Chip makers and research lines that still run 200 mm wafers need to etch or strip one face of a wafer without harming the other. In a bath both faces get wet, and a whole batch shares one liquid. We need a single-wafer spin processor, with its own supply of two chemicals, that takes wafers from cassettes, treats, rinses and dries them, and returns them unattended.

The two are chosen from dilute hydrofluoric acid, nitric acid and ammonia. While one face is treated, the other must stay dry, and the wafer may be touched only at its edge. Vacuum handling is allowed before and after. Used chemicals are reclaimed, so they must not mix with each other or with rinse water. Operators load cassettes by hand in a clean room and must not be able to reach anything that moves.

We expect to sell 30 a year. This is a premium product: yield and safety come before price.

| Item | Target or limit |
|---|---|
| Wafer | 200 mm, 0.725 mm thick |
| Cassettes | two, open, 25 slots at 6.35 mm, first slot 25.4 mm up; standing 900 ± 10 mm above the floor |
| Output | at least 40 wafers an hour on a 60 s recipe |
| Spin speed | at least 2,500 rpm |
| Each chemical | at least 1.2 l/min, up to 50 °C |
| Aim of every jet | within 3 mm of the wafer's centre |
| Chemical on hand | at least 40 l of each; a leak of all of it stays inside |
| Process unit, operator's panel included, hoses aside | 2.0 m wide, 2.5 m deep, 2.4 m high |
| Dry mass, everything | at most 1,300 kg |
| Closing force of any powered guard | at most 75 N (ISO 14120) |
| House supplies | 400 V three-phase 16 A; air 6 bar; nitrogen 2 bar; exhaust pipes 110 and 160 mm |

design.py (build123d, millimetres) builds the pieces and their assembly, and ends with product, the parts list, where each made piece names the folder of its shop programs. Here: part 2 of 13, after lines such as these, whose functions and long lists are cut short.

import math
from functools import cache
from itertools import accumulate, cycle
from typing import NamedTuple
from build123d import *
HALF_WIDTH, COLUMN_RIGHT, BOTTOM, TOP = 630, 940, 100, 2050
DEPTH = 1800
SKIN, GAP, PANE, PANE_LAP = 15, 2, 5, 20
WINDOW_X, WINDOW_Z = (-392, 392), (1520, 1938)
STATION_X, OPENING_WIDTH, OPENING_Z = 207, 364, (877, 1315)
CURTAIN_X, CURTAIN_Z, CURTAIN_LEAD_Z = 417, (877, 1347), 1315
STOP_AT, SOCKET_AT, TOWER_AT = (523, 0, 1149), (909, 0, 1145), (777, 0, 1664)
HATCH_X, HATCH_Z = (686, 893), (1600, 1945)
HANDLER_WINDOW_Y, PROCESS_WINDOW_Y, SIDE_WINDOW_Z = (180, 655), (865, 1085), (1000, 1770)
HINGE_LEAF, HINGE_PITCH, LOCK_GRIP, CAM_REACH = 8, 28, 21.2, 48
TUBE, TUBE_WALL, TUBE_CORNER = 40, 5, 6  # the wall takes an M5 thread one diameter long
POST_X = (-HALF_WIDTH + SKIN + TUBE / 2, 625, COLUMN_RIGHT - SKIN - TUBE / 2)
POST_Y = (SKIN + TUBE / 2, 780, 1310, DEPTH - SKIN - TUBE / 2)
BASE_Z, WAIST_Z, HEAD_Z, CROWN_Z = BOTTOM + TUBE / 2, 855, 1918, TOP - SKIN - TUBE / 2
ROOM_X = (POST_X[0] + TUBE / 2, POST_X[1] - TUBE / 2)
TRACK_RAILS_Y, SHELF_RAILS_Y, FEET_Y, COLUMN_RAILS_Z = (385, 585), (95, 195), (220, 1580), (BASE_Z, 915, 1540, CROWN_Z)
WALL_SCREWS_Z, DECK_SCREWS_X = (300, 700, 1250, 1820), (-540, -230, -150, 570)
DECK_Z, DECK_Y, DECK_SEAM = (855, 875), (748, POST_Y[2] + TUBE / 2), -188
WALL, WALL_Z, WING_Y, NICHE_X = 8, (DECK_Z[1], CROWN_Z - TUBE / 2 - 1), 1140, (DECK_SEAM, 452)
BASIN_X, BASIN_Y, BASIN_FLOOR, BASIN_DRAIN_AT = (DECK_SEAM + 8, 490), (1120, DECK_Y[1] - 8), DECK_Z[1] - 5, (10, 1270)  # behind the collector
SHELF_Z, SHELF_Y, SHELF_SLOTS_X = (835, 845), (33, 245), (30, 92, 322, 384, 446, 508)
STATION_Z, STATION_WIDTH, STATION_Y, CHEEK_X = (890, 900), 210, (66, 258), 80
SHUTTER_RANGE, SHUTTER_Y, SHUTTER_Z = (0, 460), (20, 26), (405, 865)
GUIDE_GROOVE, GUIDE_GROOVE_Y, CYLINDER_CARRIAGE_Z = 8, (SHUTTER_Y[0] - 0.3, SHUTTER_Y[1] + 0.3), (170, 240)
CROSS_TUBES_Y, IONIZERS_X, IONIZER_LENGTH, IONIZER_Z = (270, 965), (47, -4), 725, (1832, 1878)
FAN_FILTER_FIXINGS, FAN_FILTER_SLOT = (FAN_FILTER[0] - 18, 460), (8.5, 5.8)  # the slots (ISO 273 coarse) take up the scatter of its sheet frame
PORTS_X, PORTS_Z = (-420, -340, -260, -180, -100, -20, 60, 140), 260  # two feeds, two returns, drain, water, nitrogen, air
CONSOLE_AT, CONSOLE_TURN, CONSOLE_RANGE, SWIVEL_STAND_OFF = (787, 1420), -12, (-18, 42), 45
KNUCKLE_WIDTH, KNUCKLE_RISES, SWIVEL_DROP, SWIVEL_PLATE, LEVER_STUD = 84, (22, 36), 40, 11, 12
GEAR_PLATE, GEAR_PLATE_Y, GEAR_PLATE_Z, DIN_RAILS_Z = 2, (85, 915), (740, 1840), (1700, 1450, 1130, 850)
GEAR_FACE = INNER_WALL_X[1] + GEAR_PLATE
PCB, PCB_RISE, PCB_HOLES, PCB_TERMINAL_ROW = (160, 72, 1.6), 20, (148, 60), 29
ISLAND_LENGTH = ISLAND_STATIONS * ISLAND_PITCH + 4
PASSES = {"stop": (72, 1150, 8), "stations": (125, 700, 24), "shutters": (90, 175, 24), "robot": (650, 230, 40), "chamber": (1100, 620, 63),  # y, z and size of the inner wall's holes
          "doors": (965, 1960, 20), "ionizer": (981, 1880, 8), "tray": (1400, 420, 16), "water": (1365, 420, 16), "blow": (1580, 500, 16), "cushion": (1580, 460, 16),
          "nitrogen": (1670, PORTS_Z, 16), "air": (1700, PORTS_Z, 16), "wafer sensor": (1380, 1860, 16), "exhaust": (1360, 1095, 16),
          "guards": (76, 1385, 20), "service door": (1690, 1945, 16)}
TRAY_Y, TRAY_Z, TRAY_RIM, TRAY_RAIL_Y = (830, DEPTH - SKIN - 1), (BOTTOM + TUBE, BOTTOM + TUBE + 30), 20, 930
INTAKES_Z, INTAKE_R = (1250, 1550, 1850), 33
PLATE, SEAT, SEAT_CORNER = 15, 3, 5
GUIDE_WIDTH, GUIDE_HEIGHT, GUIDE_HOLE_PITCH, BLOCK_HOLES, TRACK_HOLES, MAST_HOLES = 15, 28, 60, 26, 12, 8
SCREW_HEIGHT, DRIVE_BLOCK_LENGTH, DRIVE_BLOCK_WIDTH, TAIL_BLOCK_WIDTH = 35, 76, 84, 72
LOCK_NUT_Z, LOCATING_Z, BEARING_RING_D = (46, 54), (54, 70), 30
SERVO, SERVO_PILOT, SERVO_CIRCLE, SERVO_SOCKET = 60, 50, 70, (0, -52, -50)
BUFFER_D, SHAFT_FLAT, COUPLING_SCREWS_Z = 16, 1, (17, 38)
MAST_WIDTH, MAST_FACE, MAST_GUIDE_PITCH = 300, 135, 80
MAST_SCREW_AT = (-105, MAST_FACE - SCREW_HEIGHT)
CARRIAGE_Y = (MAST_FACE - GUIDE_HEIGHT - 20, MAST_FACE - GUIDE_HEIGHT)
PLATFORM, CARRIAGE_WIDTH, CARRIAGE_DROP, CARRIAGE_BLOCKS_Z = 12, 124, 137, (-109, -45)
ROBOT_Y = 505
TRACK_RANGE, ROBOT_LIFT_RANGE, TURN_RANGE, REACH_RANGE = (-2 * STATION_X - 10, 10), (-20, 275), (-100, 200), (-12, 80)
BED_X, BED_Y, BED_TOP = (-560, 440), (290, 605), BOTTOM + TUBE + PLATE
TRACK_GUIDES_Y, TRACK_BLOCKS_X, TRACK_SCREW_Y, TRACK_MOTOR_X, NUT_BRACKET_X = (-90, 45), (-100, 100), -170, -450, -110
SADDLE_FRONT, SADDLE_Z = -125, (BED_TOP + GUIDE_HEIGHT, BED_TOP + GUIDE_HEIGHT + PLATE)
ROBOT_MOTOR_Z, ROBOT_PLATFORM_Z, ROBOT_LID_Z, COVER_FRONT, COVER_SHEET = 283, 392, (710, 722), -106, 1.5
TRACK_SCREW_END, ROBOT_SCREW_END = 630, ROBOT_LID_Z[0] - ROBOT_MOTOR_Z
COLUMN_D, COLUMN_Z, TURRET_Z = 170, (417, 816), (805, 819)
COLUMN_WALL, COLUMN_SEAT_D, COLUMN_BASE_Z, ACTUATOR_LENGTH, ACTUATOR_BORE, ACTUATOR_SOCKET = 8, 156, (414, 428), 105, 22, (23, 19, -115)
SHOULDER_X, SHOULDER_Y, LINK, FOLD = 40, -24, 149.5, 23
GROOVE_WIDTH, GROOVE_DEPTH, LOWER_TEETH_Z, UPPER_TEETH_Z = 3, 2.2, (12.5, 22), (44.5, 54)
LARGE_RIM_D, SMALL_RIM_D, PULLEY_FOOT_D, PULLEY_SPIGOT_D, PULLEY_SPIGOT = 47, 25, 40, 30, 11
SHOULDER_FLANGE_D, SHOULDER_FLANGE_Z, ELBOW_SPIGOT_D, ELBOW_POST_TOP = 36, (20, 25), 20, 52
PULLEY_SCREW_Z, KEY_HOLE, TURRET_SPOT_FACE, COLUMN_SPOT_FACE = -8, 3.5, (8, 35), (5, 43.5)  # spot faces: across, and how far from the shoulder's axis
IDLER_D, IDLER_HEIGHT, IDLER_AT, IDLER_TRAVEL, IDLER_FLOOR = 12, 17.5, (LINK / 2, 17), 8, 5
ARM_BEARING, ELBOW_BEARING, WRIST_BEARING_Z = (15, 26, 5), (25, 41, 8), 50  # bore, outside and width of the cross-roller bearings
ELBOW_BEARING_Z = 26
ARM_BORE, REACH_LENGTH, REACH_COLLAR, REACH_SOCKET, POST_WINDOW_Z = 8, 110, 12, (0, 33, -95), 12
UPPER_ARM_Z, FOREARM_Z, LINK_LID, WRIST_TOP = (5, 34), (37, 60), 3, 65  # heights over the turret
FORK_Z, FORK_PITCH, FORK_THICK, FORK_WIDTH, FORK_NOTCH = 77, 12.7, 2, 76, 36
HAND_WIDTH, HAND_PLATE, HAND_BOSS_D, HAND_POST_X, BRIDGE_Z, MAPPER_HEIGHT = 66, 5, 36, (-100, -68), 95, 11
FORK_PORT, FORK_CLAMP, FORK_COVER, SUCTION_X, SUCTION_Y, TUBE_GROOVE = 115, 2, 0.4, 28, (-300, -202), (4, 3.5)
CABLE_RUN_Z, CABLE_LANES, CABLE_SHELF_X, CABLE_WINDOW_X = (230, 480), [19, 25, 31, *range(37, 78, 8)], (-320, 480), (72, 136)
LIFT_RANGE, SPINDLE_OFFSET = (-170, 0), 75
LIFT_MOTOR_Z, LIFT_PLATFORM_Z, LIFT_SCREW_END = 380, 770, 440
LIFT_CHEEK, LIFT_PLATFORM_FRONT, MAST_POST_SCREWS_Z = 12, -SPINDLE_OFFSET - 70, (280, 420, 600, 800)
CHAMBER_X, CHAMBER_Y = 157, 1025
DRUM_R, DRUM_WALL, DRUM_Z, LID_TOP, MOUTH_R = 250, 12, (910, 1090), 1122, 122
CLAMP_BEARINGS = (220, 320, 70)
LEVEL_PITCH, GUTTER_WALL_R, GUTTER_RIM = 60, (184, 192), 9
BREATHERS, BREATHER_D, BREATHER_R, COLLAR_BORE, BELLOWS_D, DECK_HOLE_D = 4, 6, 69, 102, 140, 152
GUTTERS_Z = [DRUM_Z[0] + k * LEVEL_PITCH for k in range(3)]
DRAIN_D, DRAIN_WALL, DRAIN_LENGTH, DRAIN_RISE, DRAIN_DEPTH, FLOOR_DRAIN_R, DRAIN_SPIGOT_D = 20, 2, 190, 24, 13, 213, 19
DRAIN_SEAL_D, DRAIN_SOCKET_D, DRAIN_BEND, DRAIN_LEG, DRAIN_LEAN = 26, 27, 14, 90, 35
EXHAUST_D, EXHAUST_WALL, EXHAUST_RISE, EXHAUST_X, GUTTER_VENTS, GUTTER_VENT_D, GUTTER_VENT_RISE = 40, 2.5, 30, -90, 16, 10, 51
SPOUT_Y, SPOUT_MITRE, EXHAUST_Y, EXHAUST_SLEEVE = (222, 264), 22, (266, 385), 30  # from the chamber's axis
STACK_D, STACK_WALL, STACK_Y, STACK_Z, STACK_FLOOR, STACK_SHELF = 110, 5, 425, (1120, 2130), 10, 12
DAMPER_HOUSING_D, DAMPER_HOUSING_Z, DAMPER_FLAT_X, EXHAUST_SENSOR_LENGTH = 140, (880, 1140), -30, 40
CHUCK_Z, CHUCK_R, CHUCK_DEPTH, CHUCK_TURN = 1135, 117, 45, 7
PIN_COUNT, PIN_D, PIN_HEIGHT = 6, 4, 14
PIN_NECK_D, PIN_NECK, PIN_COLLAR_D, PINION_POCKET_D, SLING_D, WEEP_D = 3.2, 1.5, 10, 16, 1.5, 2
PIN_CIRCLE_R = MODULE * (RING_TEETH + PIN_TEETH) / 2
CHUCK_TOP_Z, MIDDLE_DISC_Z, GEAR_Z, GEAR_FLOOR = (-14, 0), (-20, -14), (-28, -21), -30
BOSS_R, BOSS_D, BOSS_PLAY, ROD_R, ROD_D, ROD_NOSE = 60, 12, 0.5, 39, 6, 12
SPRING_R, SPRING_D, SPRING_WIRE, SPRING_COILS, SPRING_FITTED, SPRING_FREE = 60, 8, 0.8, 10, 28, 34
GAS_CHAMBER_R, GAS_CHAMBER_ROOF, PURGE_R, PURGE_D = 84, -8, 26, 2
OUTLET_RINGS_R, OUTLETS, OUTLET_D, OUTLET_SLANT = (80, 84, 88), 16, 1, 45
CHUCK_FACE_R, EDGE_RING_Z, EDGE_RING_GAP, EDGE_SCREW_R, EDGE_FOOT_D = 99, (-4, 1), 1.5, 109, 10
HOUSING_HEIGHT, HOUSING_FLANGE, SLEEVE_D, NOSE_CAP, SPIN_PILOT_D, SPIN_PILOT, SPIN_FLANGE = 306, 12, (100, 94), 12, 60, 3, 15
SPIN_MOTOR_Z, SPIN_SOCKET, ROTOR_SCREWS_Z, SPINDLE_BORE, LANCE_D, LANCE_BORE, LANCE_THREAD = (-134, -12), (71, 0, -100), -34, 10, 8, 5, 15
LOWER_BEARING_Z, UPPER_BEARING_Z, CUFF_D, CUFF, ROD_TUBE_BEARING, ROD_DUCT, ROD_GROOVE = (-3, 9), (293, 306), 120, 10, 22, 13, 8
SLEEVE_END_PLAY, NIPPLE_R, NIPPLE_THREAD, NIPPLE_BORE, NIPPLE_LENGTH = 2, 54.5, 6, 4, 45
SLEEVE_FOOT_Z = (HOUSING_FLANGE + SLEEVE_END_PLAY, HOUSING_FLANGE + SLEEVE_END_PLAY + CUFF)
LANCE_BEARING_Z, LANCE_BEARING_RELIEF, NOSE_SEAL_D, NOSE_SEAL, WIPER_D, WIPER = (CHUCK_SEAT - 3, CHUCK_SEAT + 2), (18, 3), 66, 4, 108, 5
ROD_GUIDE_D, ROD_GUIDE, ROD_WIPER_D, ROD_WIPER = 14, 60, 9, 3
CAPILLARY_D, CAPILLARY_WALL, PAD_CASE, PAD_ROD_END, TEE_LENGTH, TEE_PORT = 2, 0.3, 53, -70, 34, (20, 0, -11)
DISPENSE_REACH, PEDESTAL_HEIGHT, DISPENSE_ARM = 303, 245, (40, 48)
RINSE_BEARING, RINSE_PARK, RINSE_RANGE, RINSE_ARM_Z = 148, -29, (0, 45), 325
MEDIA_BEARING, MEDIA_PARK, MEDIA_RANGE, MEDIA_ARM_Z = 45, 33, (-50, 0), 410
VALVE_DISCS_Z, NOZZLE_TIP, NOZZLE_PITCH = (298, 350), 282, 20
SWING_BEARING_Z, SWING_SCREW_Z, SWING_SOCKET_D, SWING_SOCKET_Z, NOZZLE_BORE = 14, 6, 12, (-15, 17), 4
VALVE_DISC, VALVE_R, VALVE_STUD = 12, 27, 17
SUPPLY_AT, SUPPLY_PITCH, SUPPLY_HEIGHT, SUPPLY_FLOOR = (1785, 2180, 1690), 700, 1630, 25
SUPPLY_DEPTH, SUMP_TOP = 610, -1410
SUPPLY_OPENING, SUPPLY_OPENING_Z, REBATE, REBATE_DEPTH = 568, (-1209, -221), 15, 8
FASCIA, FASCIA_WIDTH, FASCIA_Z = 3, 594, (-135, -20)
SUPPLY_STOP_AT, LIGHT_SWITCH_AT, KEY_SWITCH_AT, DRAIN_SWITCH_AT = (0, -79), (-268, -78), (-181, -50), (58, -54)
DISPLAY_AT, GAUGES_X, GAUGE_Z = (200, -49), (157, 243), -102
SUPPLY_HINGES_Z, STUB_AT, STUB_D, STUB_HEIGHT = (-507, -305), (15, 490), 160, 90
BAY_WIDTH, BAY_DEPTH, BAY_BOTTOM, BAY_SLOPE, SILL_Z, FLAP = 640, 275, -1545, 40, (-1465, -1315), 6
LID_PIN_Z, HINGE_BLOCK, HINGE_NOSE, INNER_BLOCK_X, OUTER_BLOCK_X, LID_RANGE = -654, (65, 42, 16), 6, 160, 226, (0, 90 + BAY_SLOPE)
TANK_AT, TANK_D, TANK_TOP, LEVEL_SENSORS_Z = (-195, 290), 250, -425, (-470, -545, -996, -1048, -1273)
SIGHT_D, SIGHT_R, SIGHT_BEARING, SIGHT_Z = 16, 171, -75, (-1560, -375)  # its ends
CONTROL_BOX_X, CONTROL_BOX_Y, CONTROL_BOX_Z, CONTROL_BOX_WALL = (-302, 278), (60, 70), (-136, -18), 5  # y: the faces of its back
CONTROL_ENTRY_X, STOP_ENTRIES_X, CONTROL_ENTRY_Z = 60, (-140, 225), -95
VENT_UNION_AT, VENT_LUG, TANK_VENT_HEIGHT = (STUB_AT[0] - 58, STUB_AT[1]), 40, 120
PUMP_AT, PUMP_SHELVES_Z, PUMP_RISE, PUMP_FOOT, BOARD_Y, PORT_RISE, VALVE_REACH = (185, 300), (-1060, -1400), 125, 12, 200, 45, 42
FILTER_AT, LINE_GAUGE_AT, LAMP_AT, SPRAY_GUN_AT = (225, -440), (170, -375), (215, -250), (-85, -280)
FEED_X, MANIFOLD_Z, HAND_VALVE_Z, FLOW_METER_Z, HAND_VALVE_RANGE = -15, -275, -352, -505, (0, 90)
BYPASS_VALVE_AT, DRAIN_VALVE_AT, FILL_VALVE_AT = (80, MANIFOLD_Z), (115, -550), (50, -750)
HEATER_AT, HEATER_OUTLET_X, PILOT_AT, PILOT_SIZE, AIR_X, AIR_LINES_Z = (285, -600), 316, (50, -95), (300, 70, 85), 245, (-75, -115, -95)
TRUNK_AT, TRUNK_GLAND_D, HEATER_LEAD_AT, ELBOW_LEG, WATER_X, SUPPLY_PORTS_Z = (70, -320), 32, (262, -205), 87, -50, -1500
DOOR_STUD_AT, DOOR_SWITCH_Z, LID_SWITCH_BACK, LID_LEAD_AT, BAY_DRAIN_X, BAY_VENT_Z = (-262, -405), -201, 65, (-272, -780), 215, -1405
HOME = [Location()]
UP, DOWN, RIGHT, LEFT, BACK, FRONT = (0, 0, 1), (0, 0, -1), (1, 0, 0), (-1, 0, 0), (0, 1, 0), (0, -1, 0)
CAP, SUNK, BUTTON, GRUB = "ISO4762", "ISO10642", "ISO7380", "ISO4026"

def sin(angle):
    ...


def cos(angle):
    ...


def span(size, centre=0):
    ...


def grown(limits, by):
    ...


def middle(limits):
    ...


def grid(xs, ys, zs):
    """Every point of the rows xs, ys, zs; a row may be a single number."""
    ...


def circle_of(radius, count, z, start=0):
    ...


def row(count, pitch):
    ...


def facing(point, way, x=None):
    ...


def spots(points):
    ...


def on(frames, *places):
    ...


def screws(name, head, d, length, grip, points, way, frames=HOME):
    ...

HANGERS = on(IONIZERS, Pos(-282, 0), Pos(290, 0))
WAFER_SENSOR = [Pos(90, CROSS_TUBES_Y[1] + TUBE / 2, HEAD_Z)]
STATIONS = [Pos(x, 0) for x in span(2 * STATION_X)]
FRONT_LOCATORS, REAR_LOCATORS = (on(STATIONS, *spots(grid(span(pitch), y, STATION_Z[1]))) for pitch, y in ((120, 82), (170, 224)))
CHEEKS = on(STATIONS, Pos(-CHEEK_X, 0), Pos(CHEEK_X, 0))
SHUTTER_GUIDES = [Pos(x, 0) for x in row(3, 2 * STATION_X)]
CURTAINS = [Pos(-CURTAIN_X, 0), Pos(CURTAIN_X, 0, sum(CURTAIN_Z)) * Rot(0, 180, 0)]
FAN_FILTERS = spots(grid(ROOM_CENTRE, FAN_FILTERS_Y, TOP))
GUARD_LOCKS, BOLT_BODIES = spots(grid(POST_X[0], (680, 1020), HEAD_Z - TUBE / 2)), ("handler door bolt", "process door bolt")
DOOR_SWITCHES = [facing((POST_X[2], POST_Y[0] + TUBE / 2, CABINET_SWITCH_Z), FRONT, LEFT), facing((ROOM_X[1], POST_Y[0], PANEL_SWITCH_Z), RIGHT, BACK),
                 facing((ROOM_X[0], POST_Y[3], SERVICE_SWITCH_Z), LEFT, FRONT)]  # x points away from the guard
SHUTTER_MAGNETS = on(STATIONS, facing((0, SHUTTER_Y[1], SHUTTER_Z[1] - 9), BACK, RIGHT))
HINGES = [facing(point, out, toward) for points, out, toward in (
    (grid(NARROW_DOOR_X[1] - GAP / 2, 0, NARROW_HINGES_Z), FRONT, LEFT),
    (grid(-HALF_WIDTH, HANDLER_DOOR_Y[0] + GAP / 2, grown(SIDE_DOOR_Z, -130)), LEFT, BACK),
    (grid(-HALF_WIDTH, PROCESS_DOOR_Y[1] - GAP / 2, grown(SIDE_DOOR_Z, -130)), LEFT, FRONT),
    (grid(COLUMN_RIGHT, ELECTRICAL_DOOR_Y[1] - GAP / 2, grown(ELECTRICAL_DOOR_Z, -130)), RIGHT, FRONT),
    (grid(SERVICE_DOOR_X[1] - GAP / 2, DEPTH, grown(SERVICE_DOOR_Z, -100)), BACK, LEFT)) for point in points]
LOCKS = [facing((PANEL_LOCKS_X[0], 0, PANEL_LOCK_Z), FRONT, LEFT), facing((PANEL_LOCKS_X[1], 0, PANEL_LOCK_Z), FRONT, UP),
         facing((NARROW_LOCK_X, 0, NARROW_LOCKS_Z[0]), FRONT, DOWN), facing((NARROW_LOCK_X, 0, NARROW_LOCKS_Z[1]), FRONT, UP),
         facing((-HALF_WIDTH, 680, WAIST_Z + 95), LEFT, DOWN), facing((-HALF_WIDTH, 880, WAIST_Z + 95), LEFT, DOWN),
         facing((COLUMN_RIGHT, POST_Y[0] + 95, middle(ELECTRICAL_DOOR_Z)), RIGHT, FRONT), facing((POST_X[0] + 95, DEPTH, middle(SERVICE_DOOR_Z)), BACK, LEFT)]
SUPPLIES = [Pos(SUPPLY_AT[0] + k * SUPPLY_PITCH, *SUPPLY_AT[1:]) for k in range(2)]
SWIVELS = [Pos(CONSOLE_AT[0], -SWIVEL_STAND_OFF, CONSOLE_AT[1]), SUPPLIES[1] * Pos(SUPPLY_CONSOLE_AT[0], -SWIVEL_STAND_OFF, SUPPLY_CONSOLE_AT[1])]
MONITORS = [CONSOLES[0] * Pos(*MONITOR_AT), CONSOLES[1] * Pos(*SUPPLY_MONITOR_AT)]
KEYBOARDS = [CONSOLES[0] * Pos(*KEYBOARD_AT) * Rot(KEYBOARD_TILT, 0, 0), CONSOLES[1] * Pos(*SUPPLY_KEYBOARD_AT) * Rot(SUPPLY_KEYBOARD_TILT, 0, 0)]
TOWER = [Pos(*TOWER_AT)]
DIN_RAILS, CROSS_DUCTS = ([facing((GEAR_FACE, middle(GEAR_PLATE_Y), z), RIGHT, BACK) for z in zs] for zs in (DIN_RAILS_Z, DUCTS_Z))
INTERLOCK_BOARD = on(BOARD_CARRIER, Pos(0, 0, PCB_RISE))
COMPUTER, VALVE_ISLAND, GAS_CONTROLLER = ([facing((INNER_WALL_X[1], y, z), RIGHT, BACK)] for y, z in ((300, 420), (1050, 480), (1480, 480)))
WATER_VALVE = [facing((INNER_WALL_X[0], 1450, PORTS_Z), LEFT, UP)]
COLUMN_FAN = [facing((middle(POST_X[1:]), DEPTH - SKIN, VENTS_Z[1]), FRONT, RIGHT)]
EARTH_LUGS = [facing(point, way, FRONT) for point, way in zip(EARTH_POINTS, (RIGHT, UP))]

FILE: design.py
DECK_SCREWS = screws("Deck screw", SUNK, 5, 25, 20, grid(DECK_SCREWS_X, POST_Y[1:3], DECK_Z[1]), UP)
TRAY_SCREWS = screws("Tray screw", CAP, 5, 50, TRAY_Z[1] - TRAY_Z[0], [(x, y, TRAY_Z[1]) for x, y in zip(DECK_SCREWS_X[::3], POST_Y[2:])], UP)
BED_SCREWS = screws("Bed screw", CAP, 5, 20, PLATE, grid((-520, -250, 0, 410), TRACK_RAILS_Y, BED_TOP), UP)
LIFT_MAST_SCREWS = screws("Lift mast screw", CAP, 5, 20, PLATE, grid((CHAMBER_X - 130, CHAMBER_X + 50), POST_Y[1] + TUBE / 2 + PLATE, (BASE_Z, DECK_Z[0] - TUBE / 2)), BACK)
MAST_POST_SCREWS = screws("Mast post screw", CAP, 5, 20, PLATE, grid(CHAMBER_X, POST_Y[1] + TUBE / 2 + PLATE, MAST_POST_SCREWS_Z), BACK)
SHELF_RAIL_SCREWS = screws("Shelf rail screw", CAP, 5, 50, TUBE, grid(POST_X[:2], SHELF_RAILS_Y, SHELF_Z[0] - TUBE), DOWN)
SHELF_SCREWS = screws("Shelf screw", SUNK, 5, 16, 10, grid(grown(ROOM_X, -20), SHELF_RAILS_Y, SHELF_Z[1]), UP)
STATION_SCREWS = screws("Station screw", SUNK, 5, 70, STATION_Z[1] - SHELF_Z[0], grid(0, SHELF_RAILS_Y, STATION_Z[1]), UP, CHEEKS)
LOCATOR_SCREWS = screws("Locator screw", SUNK, 3, 16, 10, [(0, 0, -10)], DOWN,
                        [place for k in (0, 2) for place in on(FRONT_LOCATORS[k:k + 2], *spots(grid(span(16), -4, 0))) + REAR_LOCATORS[k:k + 2]])
WINDOW_SCREWS = screws("Window screw", BUTTON, 4, 16, PANE, grid(row(3, 390), SKIN + PANE, grown(WINDOW_Z, PANE_LAP / 2)), BACK)
DOOR_PANE_SCREWS = screws("Door pane screw", BUTTON, 4, 16, PANE,
                          grid(-HALF_WIDTH + SKIN + PANE, (*grown(HANDLER_WINDOW_Y, PANE_LAP / 2), *grown(PROCESS_WINDOW_Y, PANE_LAP / 2)), grown(SIDE_WINDOW_Z, -100)), RIGHT)
CURTAIN_SCREWS = screws("Curtain screw", SUNK, 4, 20, 12, grid(0, -12, grown(CURTAIN_Z, -12)), FRONT, CURTAINS)
SHUTTER_GUIDE_SCREWS = screws("Shutter guide screw", SUNK, 4, 25, 16, grid(0, SKIN + 16, (940, 1290)), BACK, SHUTTER_GUIDES)
CYLINDER_SCREWS = screws("Shutter cylinder screw", CAP, 4, 60, TUBE, grid(span(14), 45, BOTTOM), DOWN, STATIONS)
STRAP_SCREWS = screws("Strap screw", SUNK, 4, 12, 4, grid(0, SHUTTER_Y[1], grown(CYLINDER_CARRIAGE_Z, -15)), FRONT, STATIONS)
SHUTTER_SCREWS = screws("Shutter screw", BUTTON, 4, 10, 6, grid(span(24), SHUTTER_Y[0], SHUTTER_Z[0] + 9), FRONT, STATIONS)
HATCH_SCREWS = screws("Hatch screw", BUTTON, 4, 16, 5, grid((710, 860), SKIN + 5, grown(HATCH_Z, 10)), BACK)
TOWER_SCREWS = screws("Tower screw", CAP, 4, 30, 20, grid(span(24), 20, 20), BACK, TOWER)
HINGE_SCREWS = screws("Hinge screw", SUNK, 5, 20, SKIN, grid(span(HINGE_PITCH), 0, -SKIN), DOWN, HINGES)
CAM_SCREWS = screws("Cam screw", BUTTON, 4, 10, 3, [(0, 0, -LOCK_GRIP - 3)], DOWN, LOCKS)
FAN_FILTER_SCREWS = screws("Fan filter screw", CAP, 5, 50, 35, grid(*map(span, FAN_FILTER_FIXINGS), 35), UP, FAN_FILTERS)
IONIZER_SCREWS = screws("Ionizer screw", BUTTON, 4, 10, 3, [(0, -1.5, IONIZER_Z[1] - 8)], FRONT, HANGERS)
WAFER_SENSOR_SCREWS = screws("Wafer sensor screw", BUTTON, 4, 10, 3, grid(span(30), 3, 0), BACK, WAFER_SENSOR)
DOOR_SWITCH_SCREWS = screws("Door switch screw", CAP, 4, 30, 25, grid(0, span(70), -25), DOWN, GUARD_LOCKS + DOOR_SWITCHES)
SHUTTER_MAGNET_SCREWS = screws("Shutter magnet screw", SUNK, 4, 12, 6, grid(span(18), 0, -6), DOWN, SHUTTER_MAGNETS)
SOCKET_SCREWS = screws("Socket screw", BUTTON, 3, 8, 1.5, grid(SOCKET_AT[0], -1.5, span(42, SOCKET_AT[2])), FRONT)
SWIVEL_SCREWS = screws("Swivel screw", CAP, 6, 25, SWIVEL_PLATE, grid(0, SWIVEL_STAND_OFF - SWIVEL_PLATE, (-58, 52)), FRONT, SWIVELS)
MONITOR_SCREWS = screws("Monitor screw", BUTTON, 4, 10, 4, grid(span(100), 4, span(100)), BACK, MONITORS)  # VESA 100
KEYBOARD_SCREWS = screws("Keyboard screw", BUTTON, 4, 16, 6, grid(span(110), -60, -6), DOWN, KEYBOARDS)
GEAR_PLATE_SCREWS = screws("Mounting plate screw", BUTTON, 5, 12, GEAR_PLATE, grid(GEAR_FACE, grown(GEAR_PLATE_Y, -10), (760, 1250, 1820)), RIGHT)
DIN_RAIL_SCREWS = screws("Din rail screw", BUTTON, 5, 6, 1, [(0, 0, 1)], UP, [*on(DIN_RAILS, *spots(grid(span(660), 0, 0))), DIN_RAILS[2]])  # the amplifiers' rail has a third
COMPUTER_SCREWS = screws("Computer screw", BUTTON, 5, 12, 2, grid(span(340), span(360), 2), UP, COMPUTER)
VALVE_ISLAND_SCREWS = screws("Valve island screw", CAP, 5, 20, 10, grid(span(ISLAND_LENGTH + 24), 0, 10), UP, VALVE_ISLAND)
GAS_CONTROLLER_SCREWS = screws("Gas controller screw", BUTTON, 5, 12, 2, grid(0, span(96), 2), UP, GAS_CONTROLLER)
WATER_VALVE_SCREWS = screws("Water valve screw", SUNK, 6, 20, 10, [(0, 0, -10)], DOWN, WATER_VALVE)
COLUMN_FAN_SCREWS = screws("Column fan screw", CAP, 4, 60, 51, grid(span(162), 0, 51), UP, COLUMN_FAN)
EARTH_SCREWS = screws("Earth screw", BUTTON, 5, 6, 1, [(0, 0, 1)], UP, EARTH_LUGS)
PCB_SCREWS = screws("Interlock board screw", BUTTON, 3, 8, PCB[2], grid(span(PCB_HOLES[0]), span(PCB_HOLES[1]), PCB[2]), UP, INTERLOCK_BOARD)

# ---- Stages and robot: places and screws
ROBOT = Pos(STATION_X, ROBOT_Y)
LIFT = Pos(CHAMBER_X, CHAMBER_Y - SPINDLE_OFFSET) * Rot(0, 0, 180)
PLATFORMS = [ROBOT * Pos(0, 0, ROBOT_PLATFORM_Z), LIFT * Pos(0, 0, LIFT_PLATFORM_Z)]
LIFT_CHEEKS = on(PLATFORMS[1:], *spots(grid(span(CARRIAGE_WIDTH + LIFT_CHEEK), 0, 0)))
DRIVES = [facing((TRACK_MOTOR_X, ROBOT_Y + TRACK_SCREW_Y, BED_TOP + SCREW_HEIGHT), RIGHT, FRONT),
          ROBOT * Pos(*MAST_SCREW_AT, ROBOT_MOTOR_Z), LIFT * Pos(*MAST_SCREW_AT, LIFT_MOTOR_Z)]
TAILS = [frame * Pos(0, 0, end) for frame, end in zip(DRIVES, (TRACK_SCREW_END, ROBOT_SCREW_END, LIFT_SCREW_END))]
SCREW_BEARINGS = [place for frame, tail in zip(DRIVES, TAILS) for place in (frame * Pos(0, 0, LOCATING_Z[0]), frame * Pos(0, 0, middle(LOCATING_Z)), tail)]
NUT_BRACKET = ROBOT * Pos(NUT_BRACKET_X, TRACK_SCREW_Y, BED_TOP + SCREW_HEIGHT)
BALL_NUTS = [NUT_BRACKET * facing((15, 0, 0), RIGHT, FRONT), *on(PLATFORMS, Pos(*MAST_SCREW_AT))]
TRACK_GUIDES = [Pos(0, ROBOT_Y + y, BED_TOP) for y in TRACK_GUIDES_Y]
MAST_GUIDES = [frame * facing((x, MAST_FACE, z), FRONT, UP) for frame, z in ((ROBOT, 445), (LIFT, 550)) for x in span(MAST_GUIDE_PITCH)]
TRACK_BLOCKS = on([ROBOT], *spots(grid(TRACK_BLOCKS_X, TRACK_GUIDES_Y, BED_TOP)))
MAST_BLOCKS = on(PLATFORMS, *[facing(point, FRONT, UP) for point in grid(span(MAST_GUIDE_PITCH), MAST_FACE, CARRIAGE_BLOCKS_Z)])
TRACK_BUFFERS = grid(grown(TRACK_RANGE, (MAST_WIDTH + BUFFER_D) / 2), 0, BED_TOP)
ROBOT_BUFFERS, LIFT_BUFFERS = (grid(0, MAST_FACE, grown((z - CARRIAGE_DROP + low, z + high), BUFFER_D / 2))
                               for z, (low, high) in ((ROBOT_PLATFORM_Z, ROBOT_LIFT_RANGE), (LIFT_PLATFORM_Z, LIFT_RANGE)))
BUFFERS = [*on([ROBOT], *spots(TRACK_BUFFERS), *[facing(point, FRONT) for point in ROBOT_BUFFERS]), *[LIFT * facing(point, FRONT) for point in LIFT_BUFFERS]]
TURRET = ROBOT * Pos(0, 0, TURRET_Z[1])
SHOULDERS = [TURRET * Pos(side * SHOULDER_X, SHOULDER_Y) for side in (1, -1)]  # lower arm, upper arm
REACH_MOTORS = on(SHOULDERS, Pos(0, 0, TURRET_Z[0] - TURRET_Z[1]))
UPPER_ARMS = [frame * Rot(0, 0, angle) for frame, angle in zip(SHOULDERS, (FOLD, 180 - FOLD))]
ELBOWS = [frame * Pos(LINK, 0) * Rot(0, 0, side * (180 - 2 * FOLD)) for frame, side in zip(UPPER_ARMS, (1, -1))]
WRISTS = on(SHOULDERS, Pos(0, 2 * LINK * sin(FOLD)))
FORKS = [WRISTS[0] * Pos(-SHOULDER_X, 0, FORK_Z), WRISTS[1] * Pos(SHOULDER_X, 0, FORK_Z + FORK_PITCH)]
MAPPER = [WRISTS[0] * Pos(11, 0, FORK_Z)]
ELBOW_POSTS = on(UPPER_ARMS, Pos(LINK, 0))
FORK_SEATS = [FORKS[0], FORKS[1] * Pos(0, 0, FORK_THICK) * Rot(0, 180, 0)]  # z away from the hand
VACUUM_ELBOWS = [FORKS[0] * facing((0, -FORK_PORT, -HAND_PLATE), DOWN, BACK), WRISTS[1] * facing((SHOULDER_X, -FORK_PORT, BRIDGE_Z + HAND_PLATE), UP, BACK)]
MAST_CLAMPS = [facing((50, MAST_FACE + PLATE, CABLE_RUN_Z[1]), BACK, RIGHT), facing((110, MAST_FACE - SEAT, 410), FRONT, DOWN)]  # x along the cables
CABLE_CLAMPS = [facing((60, POST_Y[1] - TUBE / 2 - WALL, CABLE_RUN_Z[0]), FRONT, LEFT), *on([ROBOT], *MAST_CLAMPS)]

SERVO_SCREWS = screws("Servo screw", CAP, 5, 20, 8, circle_of(SERVO_CIRCLE / 2, 4, -8, 45), DOWN, DRIVES)
COUPLING_SCREWS = screws("Coupling screw", GRUB, 4, 8, 0, [(0, SHAFT_FLAT - d / 2 - 8, z) for d, z in zip((14, 12), COUPLING_SCREWS_Z)], FRONT, DRIVES)
DRIVE_BLOCK_SCREWS = screws("Drive block screw", CAP, 6, 80, 67, grid(span(68), SCREW_HEIGHT - 67, (22, 58)), FRONT, DRIVES)
TAIL_SCREWS = screws("Tail block screw", CAP, 6, 65, 55, grid(span(56), SCREW_HEIGHT - 55, PLATE / 2), FRONT, TAILS[::2])
BALL_NUT_SCREWS = screws("Ball nut screw", CAP, 5, 20, 10, circle_of(19, 4, 10, 45), UP, BALL_NUTS)
TRACK_GUIDE_SCREWS = screws("Track guide screw", CAP, 4, 20, 10, grid(row(TRACK_HOLES, GUIDE_HOLE_PITCH), 0, 10), UP, TRACK_GUIDES)
MAST_GUIDE_SCREWS = screws("Mast guide screw", CAP, 4, 20, 10, grid(row(MAST_HOLES, GUIDE_HOLE_PITCH), 0, 10), UP, MAST_GUIDES[:2])
LIFT_GUIDE_SCREWS = screws("Lift guide screw", CAP, 4, 20, 10, grid(row(MAST_HOLES, GUIDE_HOLE_PITCH), 0, 10), UP, MAST_GUIDES[2:])
SADDLE_SCREWS = screws("Saddle screw", CAP, 4, 20, PLATE, grid(span(BLOCK_HOLES), span(BLOCK_HOLES), GUIDE_HEIGHT + PLATE), UP, TRACK_BLOCKS)
CARRIAGE_SCREWS = screws("Carriage screw", SUNK, 4, 25, 20, grid(span(BLOCK_HOLES), span(BLOCK_HOLES), GUIDE_HEIGHT + 20), UP, MAST_BLOCKS)
PLATFORM_SCREWS = screws("Platform screw", SUNK, 6, 30, PLATFORM, grid(row(3, 48), middle(CARRIAGE_Y), 0), UP, PLATFORMS)
CHEEK_TOP_SCREWS = screws("Cheek top screw", SUNK, 6, 30, PLATFORM, grid(0, (-130, -45, 10, 60), 0), UP, LIFT_CHEEKS)
CHEEK_SIDE_SCREWS = screws("Cheek side screw", CAP, 6, 25, LIFT_CHEEK, grid((-130, -109, -77, -50), 0, LIFT_CHEEK), UP,
                           [PLATFORMS[1] * facing((x, middle(CARRIAGE_Y), 0), way, UP) for x, way in zip(span(CARRIAGE_WIDTH), (LEFT, RIGHT))])
NUT_BRACKET_SCREWS = screws("Nut bracket screw", CAP, 5, 20, 12, grid(span(56, NUT_BRACKET_X), SADDLE_FRONT - 12, middle(SADDLE_Z)), FRONT, [ROBOT])
ROBOT_MAST_SCREWS = screws("Robot mast screw", CAP, 6, 25, PLATE, grid((-55, 10, 75, 135), MAST_FACE + PLATE, middle(SADDLE_Z)), BACK, [ROBOT])
ROBOT_LID_SCREWS = screws("Robot lid screw", SUNK, 5, 25, 12, grid((-135, 0, 135), MAST_FACE + PLATE / 2, ROBOT_LID_Z[1]), UP, [ROBOT])
ROBOT_COVER_SCREWS = screws("Robot cover screw", BUTTON, 4, 10, COVER_SHEET, grid((280, 630), 0, COVER_SHEET), UP,
                            [ROBOT * facing((x, MAST_FACE + PLATE / 2, 0), way, UP) for x, way in zip(span(MAST_WIDTH), (LEFT, RIGHT))])
ACTUATOR_SCREWS = screws("Turn actuator screw", CAP, 5, 20, 10, circle_of(47, 4, 10, 45), UP, PLATFORMS[:1])
COLUMN_BASE_SCREWS = screws("Column base screw", CAP, 5, 20, 14, circle_of(27, 4, COLUMN_BASE_Z[1]), UP, [ROBOT])
COLUMN_SCREWS, TURRET_SCREWS = (screws(name, SUNK, 4, 16, (COLUMN_D - COLUMN_SEAT_D) / 2, [(COLUMN_D / 2, 0, z)], RIGHT, [ROBOT * Rot(0, 0, 90 * k) for k in range(4)])
                                for name, z in zip(("Column screw", "Turret screw"), grown(COLUMN_Z, -6)))
TURRET_LUG = [ROBOT * facing((0, 55, TURRET_Z[0]), DOWN, FRONT)]
TURRET_EARTH_SCREW = screws("Turret earth screw", BUTTON, 5, 6, 1, [(0, 0, 1)], UP, TURRET_LUG)
PULLEY_SCREW_AXES = [shoulder * Rot(0, 0, angle) * facing((0, 0, PULLEY_SCREW_Z), RIGHT)
                     for shoulder, outward in zip(SHOULDERS, (-30, 210)) for angle in span(90, outward)]  # z away from the shoulder's axis
PULLEY_SCREWS = screws("Pulley set screw", GRUB, 6, 12, 0, [(0, 0, PULLEY_SPIGOT_D / 2 + 12)], UP, PULLEY_SCREW_AXES)
REACH_MOTOR_SCREWS = screws("Reach motor screw", SUNK, 3, 20, 14, grid(span(31), span(31), 0), UP, SHOULDERS)
ARM_COVER_SCREWS = screws("Arm cover screw", SUNK, 3, 10, LINK_LID, [*grid(25, span(58), 2), *grid(135, span(48), 2)], DOWN, UPPER_ARMS)
REACH_SCREWS = screws("Reach set screw", GRUB, 4, 8, 0, [(0, -13.5, TURRET_Z[0] - TURRET_Z[1] - REACH_LENGTH - REACH_COLLAR / 2)], FRONT, UPPER_ARMS)
SHOULDER_SCREWS = screws("Shoulder screw", SUNK, 3, 10, SHOULDER_FLANGE_Z[1] - SHOULDER_FLANGE_Z[0], circle_of(13, 3, SHOULDER_FLANGE_Z[0], 60), DOWN, UPPER_ARMS)
ELBOW_SCREWS = screws("Elbow screw", SUNK, 3, 6, LINK_LID, grid(0, span(20), UPPER_ARM_Z[0] - LINK_LID), DOWN, ELBOW_POSTS)
FOREARM_SCREWS = screws("Forearm screw", SUNK, 3, 10, LINK_LID, grid((15, 100), span(49), FOREARM_Z[1] + LINK_LID), UP, ELBOWS)
LOWER_HAND_SCREWS = screws("Lower hand screw", SUNK, 3, 16, FORK_Z - WRIST_TOP, circle_of(10, 3, FORK_Z), UP, WRISTS[:1])
HAND_FOOT_SCREWS = screws("Hand foot screw", SUNK, 3, 10, HAND_PLATE, circle_of(10, 3, WRIST_TOP + HAND_PLATE), UP, WRISTS[1:])
BRIDGE_SCREWS = screws("Bridge screw", SUNK, 4, 35, BRIDGE_Z - WRIST_TOP, grid(middle(HAND_POST_X), span(36), BRIDGE_Z + HAND_PLATE), UP, WRISTS[1:])
FORK_SCREWS = screws("Fork screw", BUTTON, 3, 8, FORK_THICK + FORK_CLAMP, grid(span(44), span(15, -FORK_PORT), FORK_THICK + FORK_CLAMP), UP, FORK_SEATS)
MAPPER_SCREWS = screws("Mapper screw", SUNK, 3, 16, MAPPER_HEIGHT, grid(0, span(35), MAPPER_HEIGHT), UP, MAPPER)

ARM_BEARINGS = on(SHOULDERS, Pos(0, 0, 8), Pos(0, 0, 13)) + on(WRISTS, Pos(0, 0, WRIST_BEARING_Z))
ELBOW_BEARINGS = on(ELBOWS, Pos(0, 0, ELBOW_BEARING_Z))
BANDS = on(UPPER_ARMS, Pos(0, 0, middle(LOWER_TEETH_Z))) + on(ELBOWS, Pos(LINK, 0, middle(UPPER_TEETH_Z)) * Rot(0, 0, 180))
IDLERS = on(UPPER_ARMS, Pos(*IDLER_AT, UPPER_ARM_Z[0])) + on(ELBOWS, Pos(IDLER_AT[0], -IDLER_AT[1], FOREARM_Z[0] + IDLER_FLOOR))
IDLER_BODIES = [f"idler {k + 1}" for k in range(len(IDLERS))]
IDLER_SCREWS = screws("Idler screw", BUTTON, 4, 16, LINK_LID, [(0, 0, 0)], DOWN, [idler * Pos(0, 0, -floor) for idler, floor in zip(IDLERS, (LINK_LID, LINK_LID, IDLER_FLOOR, IDLER_FLOOR))])
STAGE_BASES, STAGE_SLIDES, STAGE_ROTORS = ("frame", "saddle", "frame"), ("saddle", "robot carriage", "chuck carriage"), ("track screw", "robot screw", "lift screw")
ARMS, FOREARMS, HANDS = ([f"{level} {limb}" for level in ("lower", "upper")] for limb in ("arm", "forearm", "hand"))

# ---- Chamber: places and screws
CHAMBER = Pos(CHAMBER_X, CHAMBER_Y)
GUTTERS = [CHAMBER * Pos(0, 0, z) for z in GUTTERS_Z]
DRAIN_PIPES = on(GUTTERS, facing((0, GUTTER_WALL_R[0], DRAIN_RISE), BACK))
EXHAUST_SPOUTS, EXHAUST_SLEEVES, EXHAUST_PIPES = (on(GUTTERS, facing((EXHAUST_X, y, EXHAUST_RISE), BACK, RIGHT)) for y in (SPOUT_Y[0], middle((SPOUT_Y[1], EXHAUST_Y[0])), EXHAUST_Y[0]))
DRAIN_SEALS = on(GUTTERS, facing((0, DRUM_R, DRAIN_RISE), BACK))
DRAIN_ELBOWS = on(GUTTERS, facing((0, GUTTER_WALL_R[0] + DRAIN_LENGTH + DRAIN_BEND, DRAIN_RISE), (sin(DRAIN_LEAN), 0, -cos(DRAIN_LEAN)), FRONT))  # z down the leg
STACK = [CHAMBER * Pos(EXHAUST_X, STACK_Y)]
DAMPERS, DAMPER_BODIES = on(STACK, *[facing((0, 0, z + EXHAUST_RISE), BACK, RIGHT) for z in GUTTERS_Z]), [f"damper {k}" for k in (1, 2, 3)]
EXHAUST_SENSOR = on(STACK, facing((DAMPER_HOUSING_D / 2, 0, PASSES["exhaust"][1]), RIGHT))
ROOM_INTAKES = on(STACK, *[facing((-INTAKE_R, 0, z), LEFT, DOWN) for z in INTAKES_Z])

SUMP_UNIONS = [CHAMBER * facing((0, FLOOR_DRAIN_R, DECK_Z[1]), DOWN), STACK[0] * facing((0, 0, DAMPER_HOUSING_Z[0] - STACK_FLOOR), DOWN),
               facing((*BASIN_DRAIN_AT, DECK_Z[0]), DOWN)]  # bowl, stack, deck
DRAIN_MANIFOLD = [facing((PORTS_X[4], DEPTH - SKIN, PORTS_Z), FRONT, UP)]
GUTTER_SEALS = [CHAMBER * Pos(0, 0, z + GUTTER_RIM / 2) for z in (*GUTTERS_Z, DRUM_Z[1] - GUTTER_RIM)]
CLAMPS = [CHAMBER * Rot(0, 0, angle) * Pos(DRUM_R, 0, DECK_Z[1]) for angle in CLAMP_BEARINGS]
SPINDLE = [CHAMBER * Pos(0, 0, LIFT_PLATFORM_Z)]
CHUCK = [CHAMBER * Pos(0, 0, CHUCK_Z) * Rot(0, 0, CHUCK_TURN)]
GRIP_PINS = [CHUCK[0] * Rot(0, 0, 360 * k / PIN_COUNT) * Pos(PIN_CIRCLE_R, 0) for k in range(PIN_COUNT)]
PIN_BODIES = [f"pin {k + 1}" for k in range(PIN_COUNT)]
SLING_HOLES, SLING_DEPTH = [Rot(0, 0, 360 * k / PIN_COUNT) * facing((CHUCK_R, 0, GEAR_FLOOR + SLING_D / 2), RIGHT) for k in range(PIN_COUNT)], CHUCK_R - PIN_CIRCLE_R
GAS_OUTLETS = [Rot(0, 0, 360 * (n + k / len(OUTLET_RINGS_R)) / OUTLETS) * Pos(r, 0) * Rot(0, OUTLET_SLANT, 0) for k, r in enumerate(OUTLET_RINGS_R) for n in range(OUTLETS)]  # z along the jet
OUTLET_LENGTH = -GAS_CHAMBER_ROOF / cos(OUTLET_SLANT) + OUTLET_D
SPRING_SEATS = [Rot(0, 0, angle) * Pos(SPRING_R, 0) for angle in (90, 210, 330)]
GRIP_SPRINGS = [CHUCK[0] * seat * facing((0, 0, middle(GEAR_Z)), FRONT) for seat in SPRING_SEATS]
ROD_AT = (ROD_R * cos(CHUCK_TURN), ROD_R * sin(CHUCK_TURN))
ROD_CYLINDER = on(SPINDLE, Pos(*ROD_AT, HOUSING_HEIGHT - ROD_GUIDE) * Rot(0, 0, CHUCK_TURN))
BELLOWS_NIPPLE = on(SPINDLE, facing((0, NIPPLE_R, SLEEVE_FOOT_Z[0]), DOWN))
BREATHER_HOLES = [Rot(0, 0, 360 * (k + 0.5) / BREATHERS) * Pos(BREATHER_R, 0, DECK_Z[1]) * Rot(0, -45, 0) for k in range(BREATHERS)]  # z along the drill
BREATHER_LENGTH = (BREATHER_R - COLLAR_BORE / 2) / sin(45) + BREATHER_D
PAD_CYLINDER = on(SPINDLE, Pos(0, 0, SPIN_MOTOR_Z[0]))
GAS_TEE = on(PAD_CYLINDER, Pos(0, 0, PAD_ROD_END))
SPINDLE_BEARINGS = on(SPINDLE, Pos(0, 0, LOWER_BEARING_Z[0]), Pos(0, 0, UPPER_BEARING_Z[0]))
LANCE_BEARING = on(SPINDLE, Pos(0, 0, LANCE_BEARING_Z[0]))
ROD_TUBE = Rot(0, 0, ROD_TUBE_BEARING) * Pos(ROD_R, 0)
DISPENSERS = [CHAMBER * Rot(0, 0, angle) * Pos(DISPENSE_REACH, 0, DECK_Z[1]) * Rot(0, 0, 180) for angle in (RINSE_BEARING, MEDIA_BEARING)]  # x toward the chuck
PARKED = [pivot * Rot(0, 0, angle) for pivot, angle in zip(DISPENSERS, (RINSE_PARK, MEDIA_PARK))]
DISPENSE_ARMS = [pivot * Pos(0, 0, z) for pivot, z in zip(PARKED, (RINSE_ARM_Z, MEDIA_ARM_Z))]
NOZZLES = on(PARKED, *spots(grid(DISPENSE_REACH, span(NOZZLE_PITCH), 0)))  # side by side, so that each swings over the wafer's centre
FLARE_NUTS = on(DISPENSE_ARMS, *spots(grid(DISPENSE_REACH, span(NOZZLE_PITCH), DISPENSE_ARM[1])))
SWING_MOTORS, SWING_SHAFTS = (on(DISPENSERS, Pos(0, 0, DECK_Z[0] - DECK_Z[1]) * Rot(0, 0, angle)) for angle in (90, 135))
SWING_BEARINGS = on(DISPENSERS, Pos(0, 0, SWING_BEARING_Z), Pos(0, 0, PEDESTAL_HEIGHT - 12))
VALVE_DISCS = [PARKED[1] * Pos(0, 0, z) for z in VALVE_DISCS_Z]
DRIP_VALVES = on(VALVE_DISCS, *spots(grid(0, span(2 * VALVE_R), VALVE_DISC)))
DECK_PASSES = [PARKED[0] * Pos(-70, y) for y in span(20)] + [PARKED[1] * Pos(-25, y) for y in span(110)]
PILOT_PASSES = [PARKED[1] * Pos(-10, y) for y in span(140)]
SWINGS = ("rinse arm", "media arm")

CLAMP_SCREWS = screws("Clamp screw", CAP, 6, 65, 44, [(15, 0, 44)], UP, CLAMPS)
RIM_SCREWS = screws("Rim screw", SUNK, 4, 35, 22, grid(26, span(14), 20), RIGHT, CLAMPS)
LID_SCREWS = screws("Collector lid screw", SUNK, 5, 45, LID_TOP - DRUM_Z[1], circle_of(DRUM_R - DRUM_WALL / 2, 6, LID_TOP, 15), UP, [CHAMBER])
DAMPER_SCREWS = screws("Damper set screw", GRUB, 6, 12, 0, [(DAMPER_FLAT_X, 0, STACK_D / 2 + 3)], LEFT, DAMPERS)
HOUSING_SCREWS = screws("Spindle housing screw", SUNK, 6, 20, PLATFORM, circle_of(57, 4, -PLATFORM, -20), DOWN, SPINDLE)
NOSE_CAP_SCREWS = screws("Nose cap screw", SUNK, 3, 20, NOSE_CAP, circle_of(40, 3, HOUSING_HEIGHT + NOSE_CAP, 60), UP, SPINDLE)
SPIN_MOTOR_SCREWS = screws("Spin motor screw", CAP, 6, 25, SPIN_FLANGE, circle_of(57.5, 4, -PLATFORM - SPIN_FLANGE, 45), DOWN, SPINDLE)
ROTOR_SCREWS = screws("Rotor set screw", GRUB, 4, 8, 0, [(20 - SHAFT_FLAT, 0, ROTOR_SCREWS_Z)], RIGHT, on(SPINDLE, *HOME, Rot(0, 0, 180)))
PAD_CYLINDER_SCREWS = screws("Pad cylinder screw", CAP, 4, 60, PAD_CASE, grid(span(30), span(30), -PAD_CASE), DOWN, PAD_CYLINDER)
CHUCK_SCREWS = screws("Chuck screw", SUNK, 5, 25, 15, circle_of(23, 4, GEAR_FLOOR, 45), UP, CHUCK)
MIDDLE_DISC_SCREWS = screws("Middle disc screw", SUNK, 4, 16, 6, circle_of(BOSS_R, 3, MIDDLE_DISC_Z[1], 30), UP, CHUCK)
EDGE_RING_SCREWS = screws("Edge ring screw", SUNK, 4, 25, 15, circle_of(EDGE_SCREW_R, PIN_COUNT, EDGE_RING_Z[1], 30), UP, CHUCK)
PEDESTAL_SCREWS = screws("Pedestal screw", SUNK, 5, 25, 12, circle_of(39, 4, 12), UP, DISPENSERS)
SWING_MOTOR_SCREWS = screws("Swing motor screw", CAP, 5, 20, 8, circle_of(SERVO_CIRCLE / 2, 4, -8, 45), DOWN, SWING_MOTORS)
SWING_SCREWS = screws("Swing set screw", GRUB, 6, 12, 0, [(0, SHAFT_FLAT - 18, DECK_Z[1] - DECK_Z[0] + SWING_SCREW_Z)], FRONT, SWING_SHAFTS)
DISPENSE_ARM_SCREWS = screws("Dispense arm screw", GRUB, 6, 12, 0, grid(0, 21, (14, 34)), BACK, DISPENSE_ARMS)

# ---- Supply cabinets: places and screws
SUPPLY_X = span(SUPPLY_PITCH - GAP)
SUPPLY_INSIDE_X, SUPPLY_INSIDE_Y, SUPPLY_FLOOR_Z = grown(SUPPLY_X, -SKIN), (SKIN, SUPPLY_DEPTH - SKIN), (-SUPPLY_HEIGHT, -SUPPLY_HEIGHT + SUPPLY_FLOOR)
REBATE_X, REBATE_Z, BAY_INSIDE_X = span(SUPPLY_OPENING + 2 * REBATE), grown(SUPPLY_OPENING_Z, REBATE), span(BAY_WIDTH - 2 * SKIN)
SUPPLY_SIDES = on(SUPPLIES, *[Pos(x, 0) for x in grown(SUPPLY_X, -SKIN / 2)])
SUPPLY_FEET_AT, BAY_FLOOR = grid(span(570), grown(SUPPLY_INSIDE_Y, -25), -SUPPLY_HEIGHT), BAY_BOTTOM + SKIN
SUPPLY_FEET, ANCHOR_FEET = (on(SUPPLIES, *[Pos(x, y, -SUPPLY_AT[2]) for x, y, _ in SUPPLY_FEET_AT[k::2]]) for k in (0, 1))
SUPPLY_PORTS_AT = grid((FEED_X, PUMP_AT[0], DRAIN_VALVE_AT[0], AIR_X, WATER_X), SUPPLY_DEPTH, SUPPLY_PORTS_Z)  # feed, return, drain, air, water
SUPPLY_PORTS = on(SUPPLIES, *[facing(point, BACK) for point in SUPPLY_PORTS_AT])
SUPPLY_HINGES = on(SUPPLIES, *[facing((REBATE_X[0] + GAP / 2, 0, z), FRONT, RIGHT) for z in SUPPLY_HINGES_Z])
SUPPLY_DOORS, LIDS, APRONS, VALVE_LEVERS = ([f"{name} {k}" for k in (1, 2)] for name in ("supply door", "bay lid", "bay flap", "hand valve"))
PIN_STAND_OFF = HINGE_BLOCK[2] / 2
KNEE_DROP = 2 * PIN_STAND_OFF + FLAP
LID_LENGTH = (BAY_DEPTH - KNEE_DROP + KNEE_DROP * sin(BAY_SLOPE)) / cos(BAY_SLOPE)
LID_PIN = Pos(0, -PIN_STAND_OFF, LID_PIN_Z)
LID = LID_PIN * Rot(180 + BAY_SLOPE, 0, 0)  # y down the slope, z into the bay
KNEE = LID * Pos(0, LID_LENGTH, KNEE_DROP)
APRON = KNEE * Rot(90 - BAY_SLOPE, 0, 0)  # y down, z into the bay
KNEE_LAP = PIN_STAND_OFF * math.tan(math.radians(45 - BAY_SLOPE / 2))  # lid and flap butt at their inner edges
APRON_LENGTH = KNEE.position.Z - SILL_Z[1] - 3
BAR_BLOCKS = on(SUPPLIES, *[LID_PIN * Pos(x, 0) * Rot(90, 0, 0) for x in span(2 * INNER_BLOCK_X)])
KNEE_BLOCKS = on(SUPPLIES, *[KNEE * Pos(x, 0) * Rot(180, 0, 0) for x in span(2 * INNER_BLOCK_X)])
LID_BLOCKS = on(SUPPLIES, *[LID * Pos(x, 0) for x in span(2 * OUTER_BLOCK_X)])
APRON_BLOCKS = on(SUPPLIES, *[APRON * Pos(x, 0) * Rot(0, 180, 0) for x in span(2 * OUTER_BLOCK_X)])
LID_PINS = [supply * frame * facing((x - 60, 0, 0), RIGHT) for frame in (LID, KNEE) for supply in SUPPLIES for x in span(INNER_BLOCK_X + OUTER_BLOCK_X)]
HANDLES = on(SUPPLIES, APRON * Pos(0, APRON_LENGTH - 55, -PIN_STAND_OFF - FLAP) * Rot(0, 180, 0))
DOOR_MAGNETS = on(SUPPLIES, facing((0, REBATE_DEPTH, SUPPLY_OPENING_Z[1] - 12), BACK, RIGHT))
LID_MAGNETS = on(SUPPLIES, LID * Pos(BAY_INSIDE_X[0] + 22, LID_LENGTH - LID_SWITCH_BACK, PIN_STAND_OFF + FLAP))
SUPPLY_DOOR_SWITCH = facing((0, SKIN, DOOR_SWITCH_Z), BACK, RIGHT)
LID_SWITCH = LID * facing((BAY_INSIDE_X[0], LID_LENGTH - LID_SWITCH_BACK, 50), RIGHT, BACK)


def on_fascia(*points):
    return on(SUPPLIES, *[facing((x, -FASCIA, z), FRONT, RIGHT) for x, z in points])


def on_board(*points):
    return on(SUPPLIES, *[facing((x, BOARD_Y, z), FRONT, RIGHT) for x, z in points])


def on_switch_plate(x, z):
    return [SIDE * facing((x, 0, z), FRONT, RIGHT)]


GAUGES_AT = [(x, GAUGE_Z) for x in GAUGES_X]
CONTROLS_AT = [SUPPLY_STOP_AT, LIGHT_SWITCH_AT, KEY_SWITCH_AT, DRAIN_SWITCH_AT, DISPLAY_AT, *GAUGES_AT]
TANKS = on(SUPPLIES, Pos(*TANK_AT))
LEVEL_SENSORS_AT = grid(5, -TANK_D / 2 - 40, LEVEL_SENSORS_Z)
SIGHT_TUBES = on(TANKS, Rot(0, 0, SIGHT_BEARING))
VENT_UNIONS = on(SUPPLIES, facing((*VENT_UNION_AT, -SKIN), DOWN))
CONTROL_ENTRY, *STOP_ENTRIES = (facing((x, CONTROL_BOX_Y[1], CONTROL_ENTRY_Z), BACK, RIGHT) for x in (CONTROL_ENTRY_X, *STOP_ENTRIES_X))
PUMP_SHELVES = on(SUPPLIES, *[Pos(0, 0, z) for z in PUMP_SHELVES_Z])
PUMPS = on(PUMP_SHELVES, Pos(*PUMP_AT))
FILTERS, LINE_GAUGES, PILOTS = on_board(FILTER_AT), on_board(LINE_GAUGE_AT), on_board(PILOT_AT)
MANIFOLDS, HAND_VALVES, FLOW_METERS = (on_board((FEED_X, z)) for z in (MANIFOLD_Z, HAND_VALVE_Z, FLOW_METER_Z))
MEDIA_VALVES = [valve * Rot(0, 0, turn) for valve, turn in zip(on_board(BYPASS_VALVE_AT, DRAIN_VALVE_AT, FILL_VALVE_AT), (0, 0, 180) * 2)]
LAMPS, SPRAY_GUNS = on_board(LAMP_AT), on_board(SPRAY_GUN_AT)
HEATERS = on(SUPPLIES, facing((HEATER_AT[0], BOARD_Y + SKIN, HEATER_AT[1]), BACK, LEFT))
HEATER_RISE, HEATER_HEAD = PUMP_AT[1] - BOARD_Y - SKIN, FILTER_AT[1] - HEATER_AT[1]
BOARD_PASSES = {"suction": (FILL_VALVE_AT[0], FILL_VALVE_AT[1] + ELBOW_LEG), "filter": (HEATER_OUTLET_X, FILTER_AT[1]), "bypass": (BYPASS_VALVE_AT[0], MANIFOLD_Z + ELBOW_LEG),
                "feed": (FEED_X, -660), "return": (DRAIN_VALVE_AT[0] - ELBOW_LEG, DRAIN_VALVE_AT[1]),
                "reclaim": (DRAIN_VALVE_AT[0], DRAIN_VALVE_AT[1] + ELBOW_LEG), "drain": (DRAIN_VALVE_AT[0], DRAIN_VALVE_AT[1] - ELBOW_LEG)}  # x and z of the tubes' holes
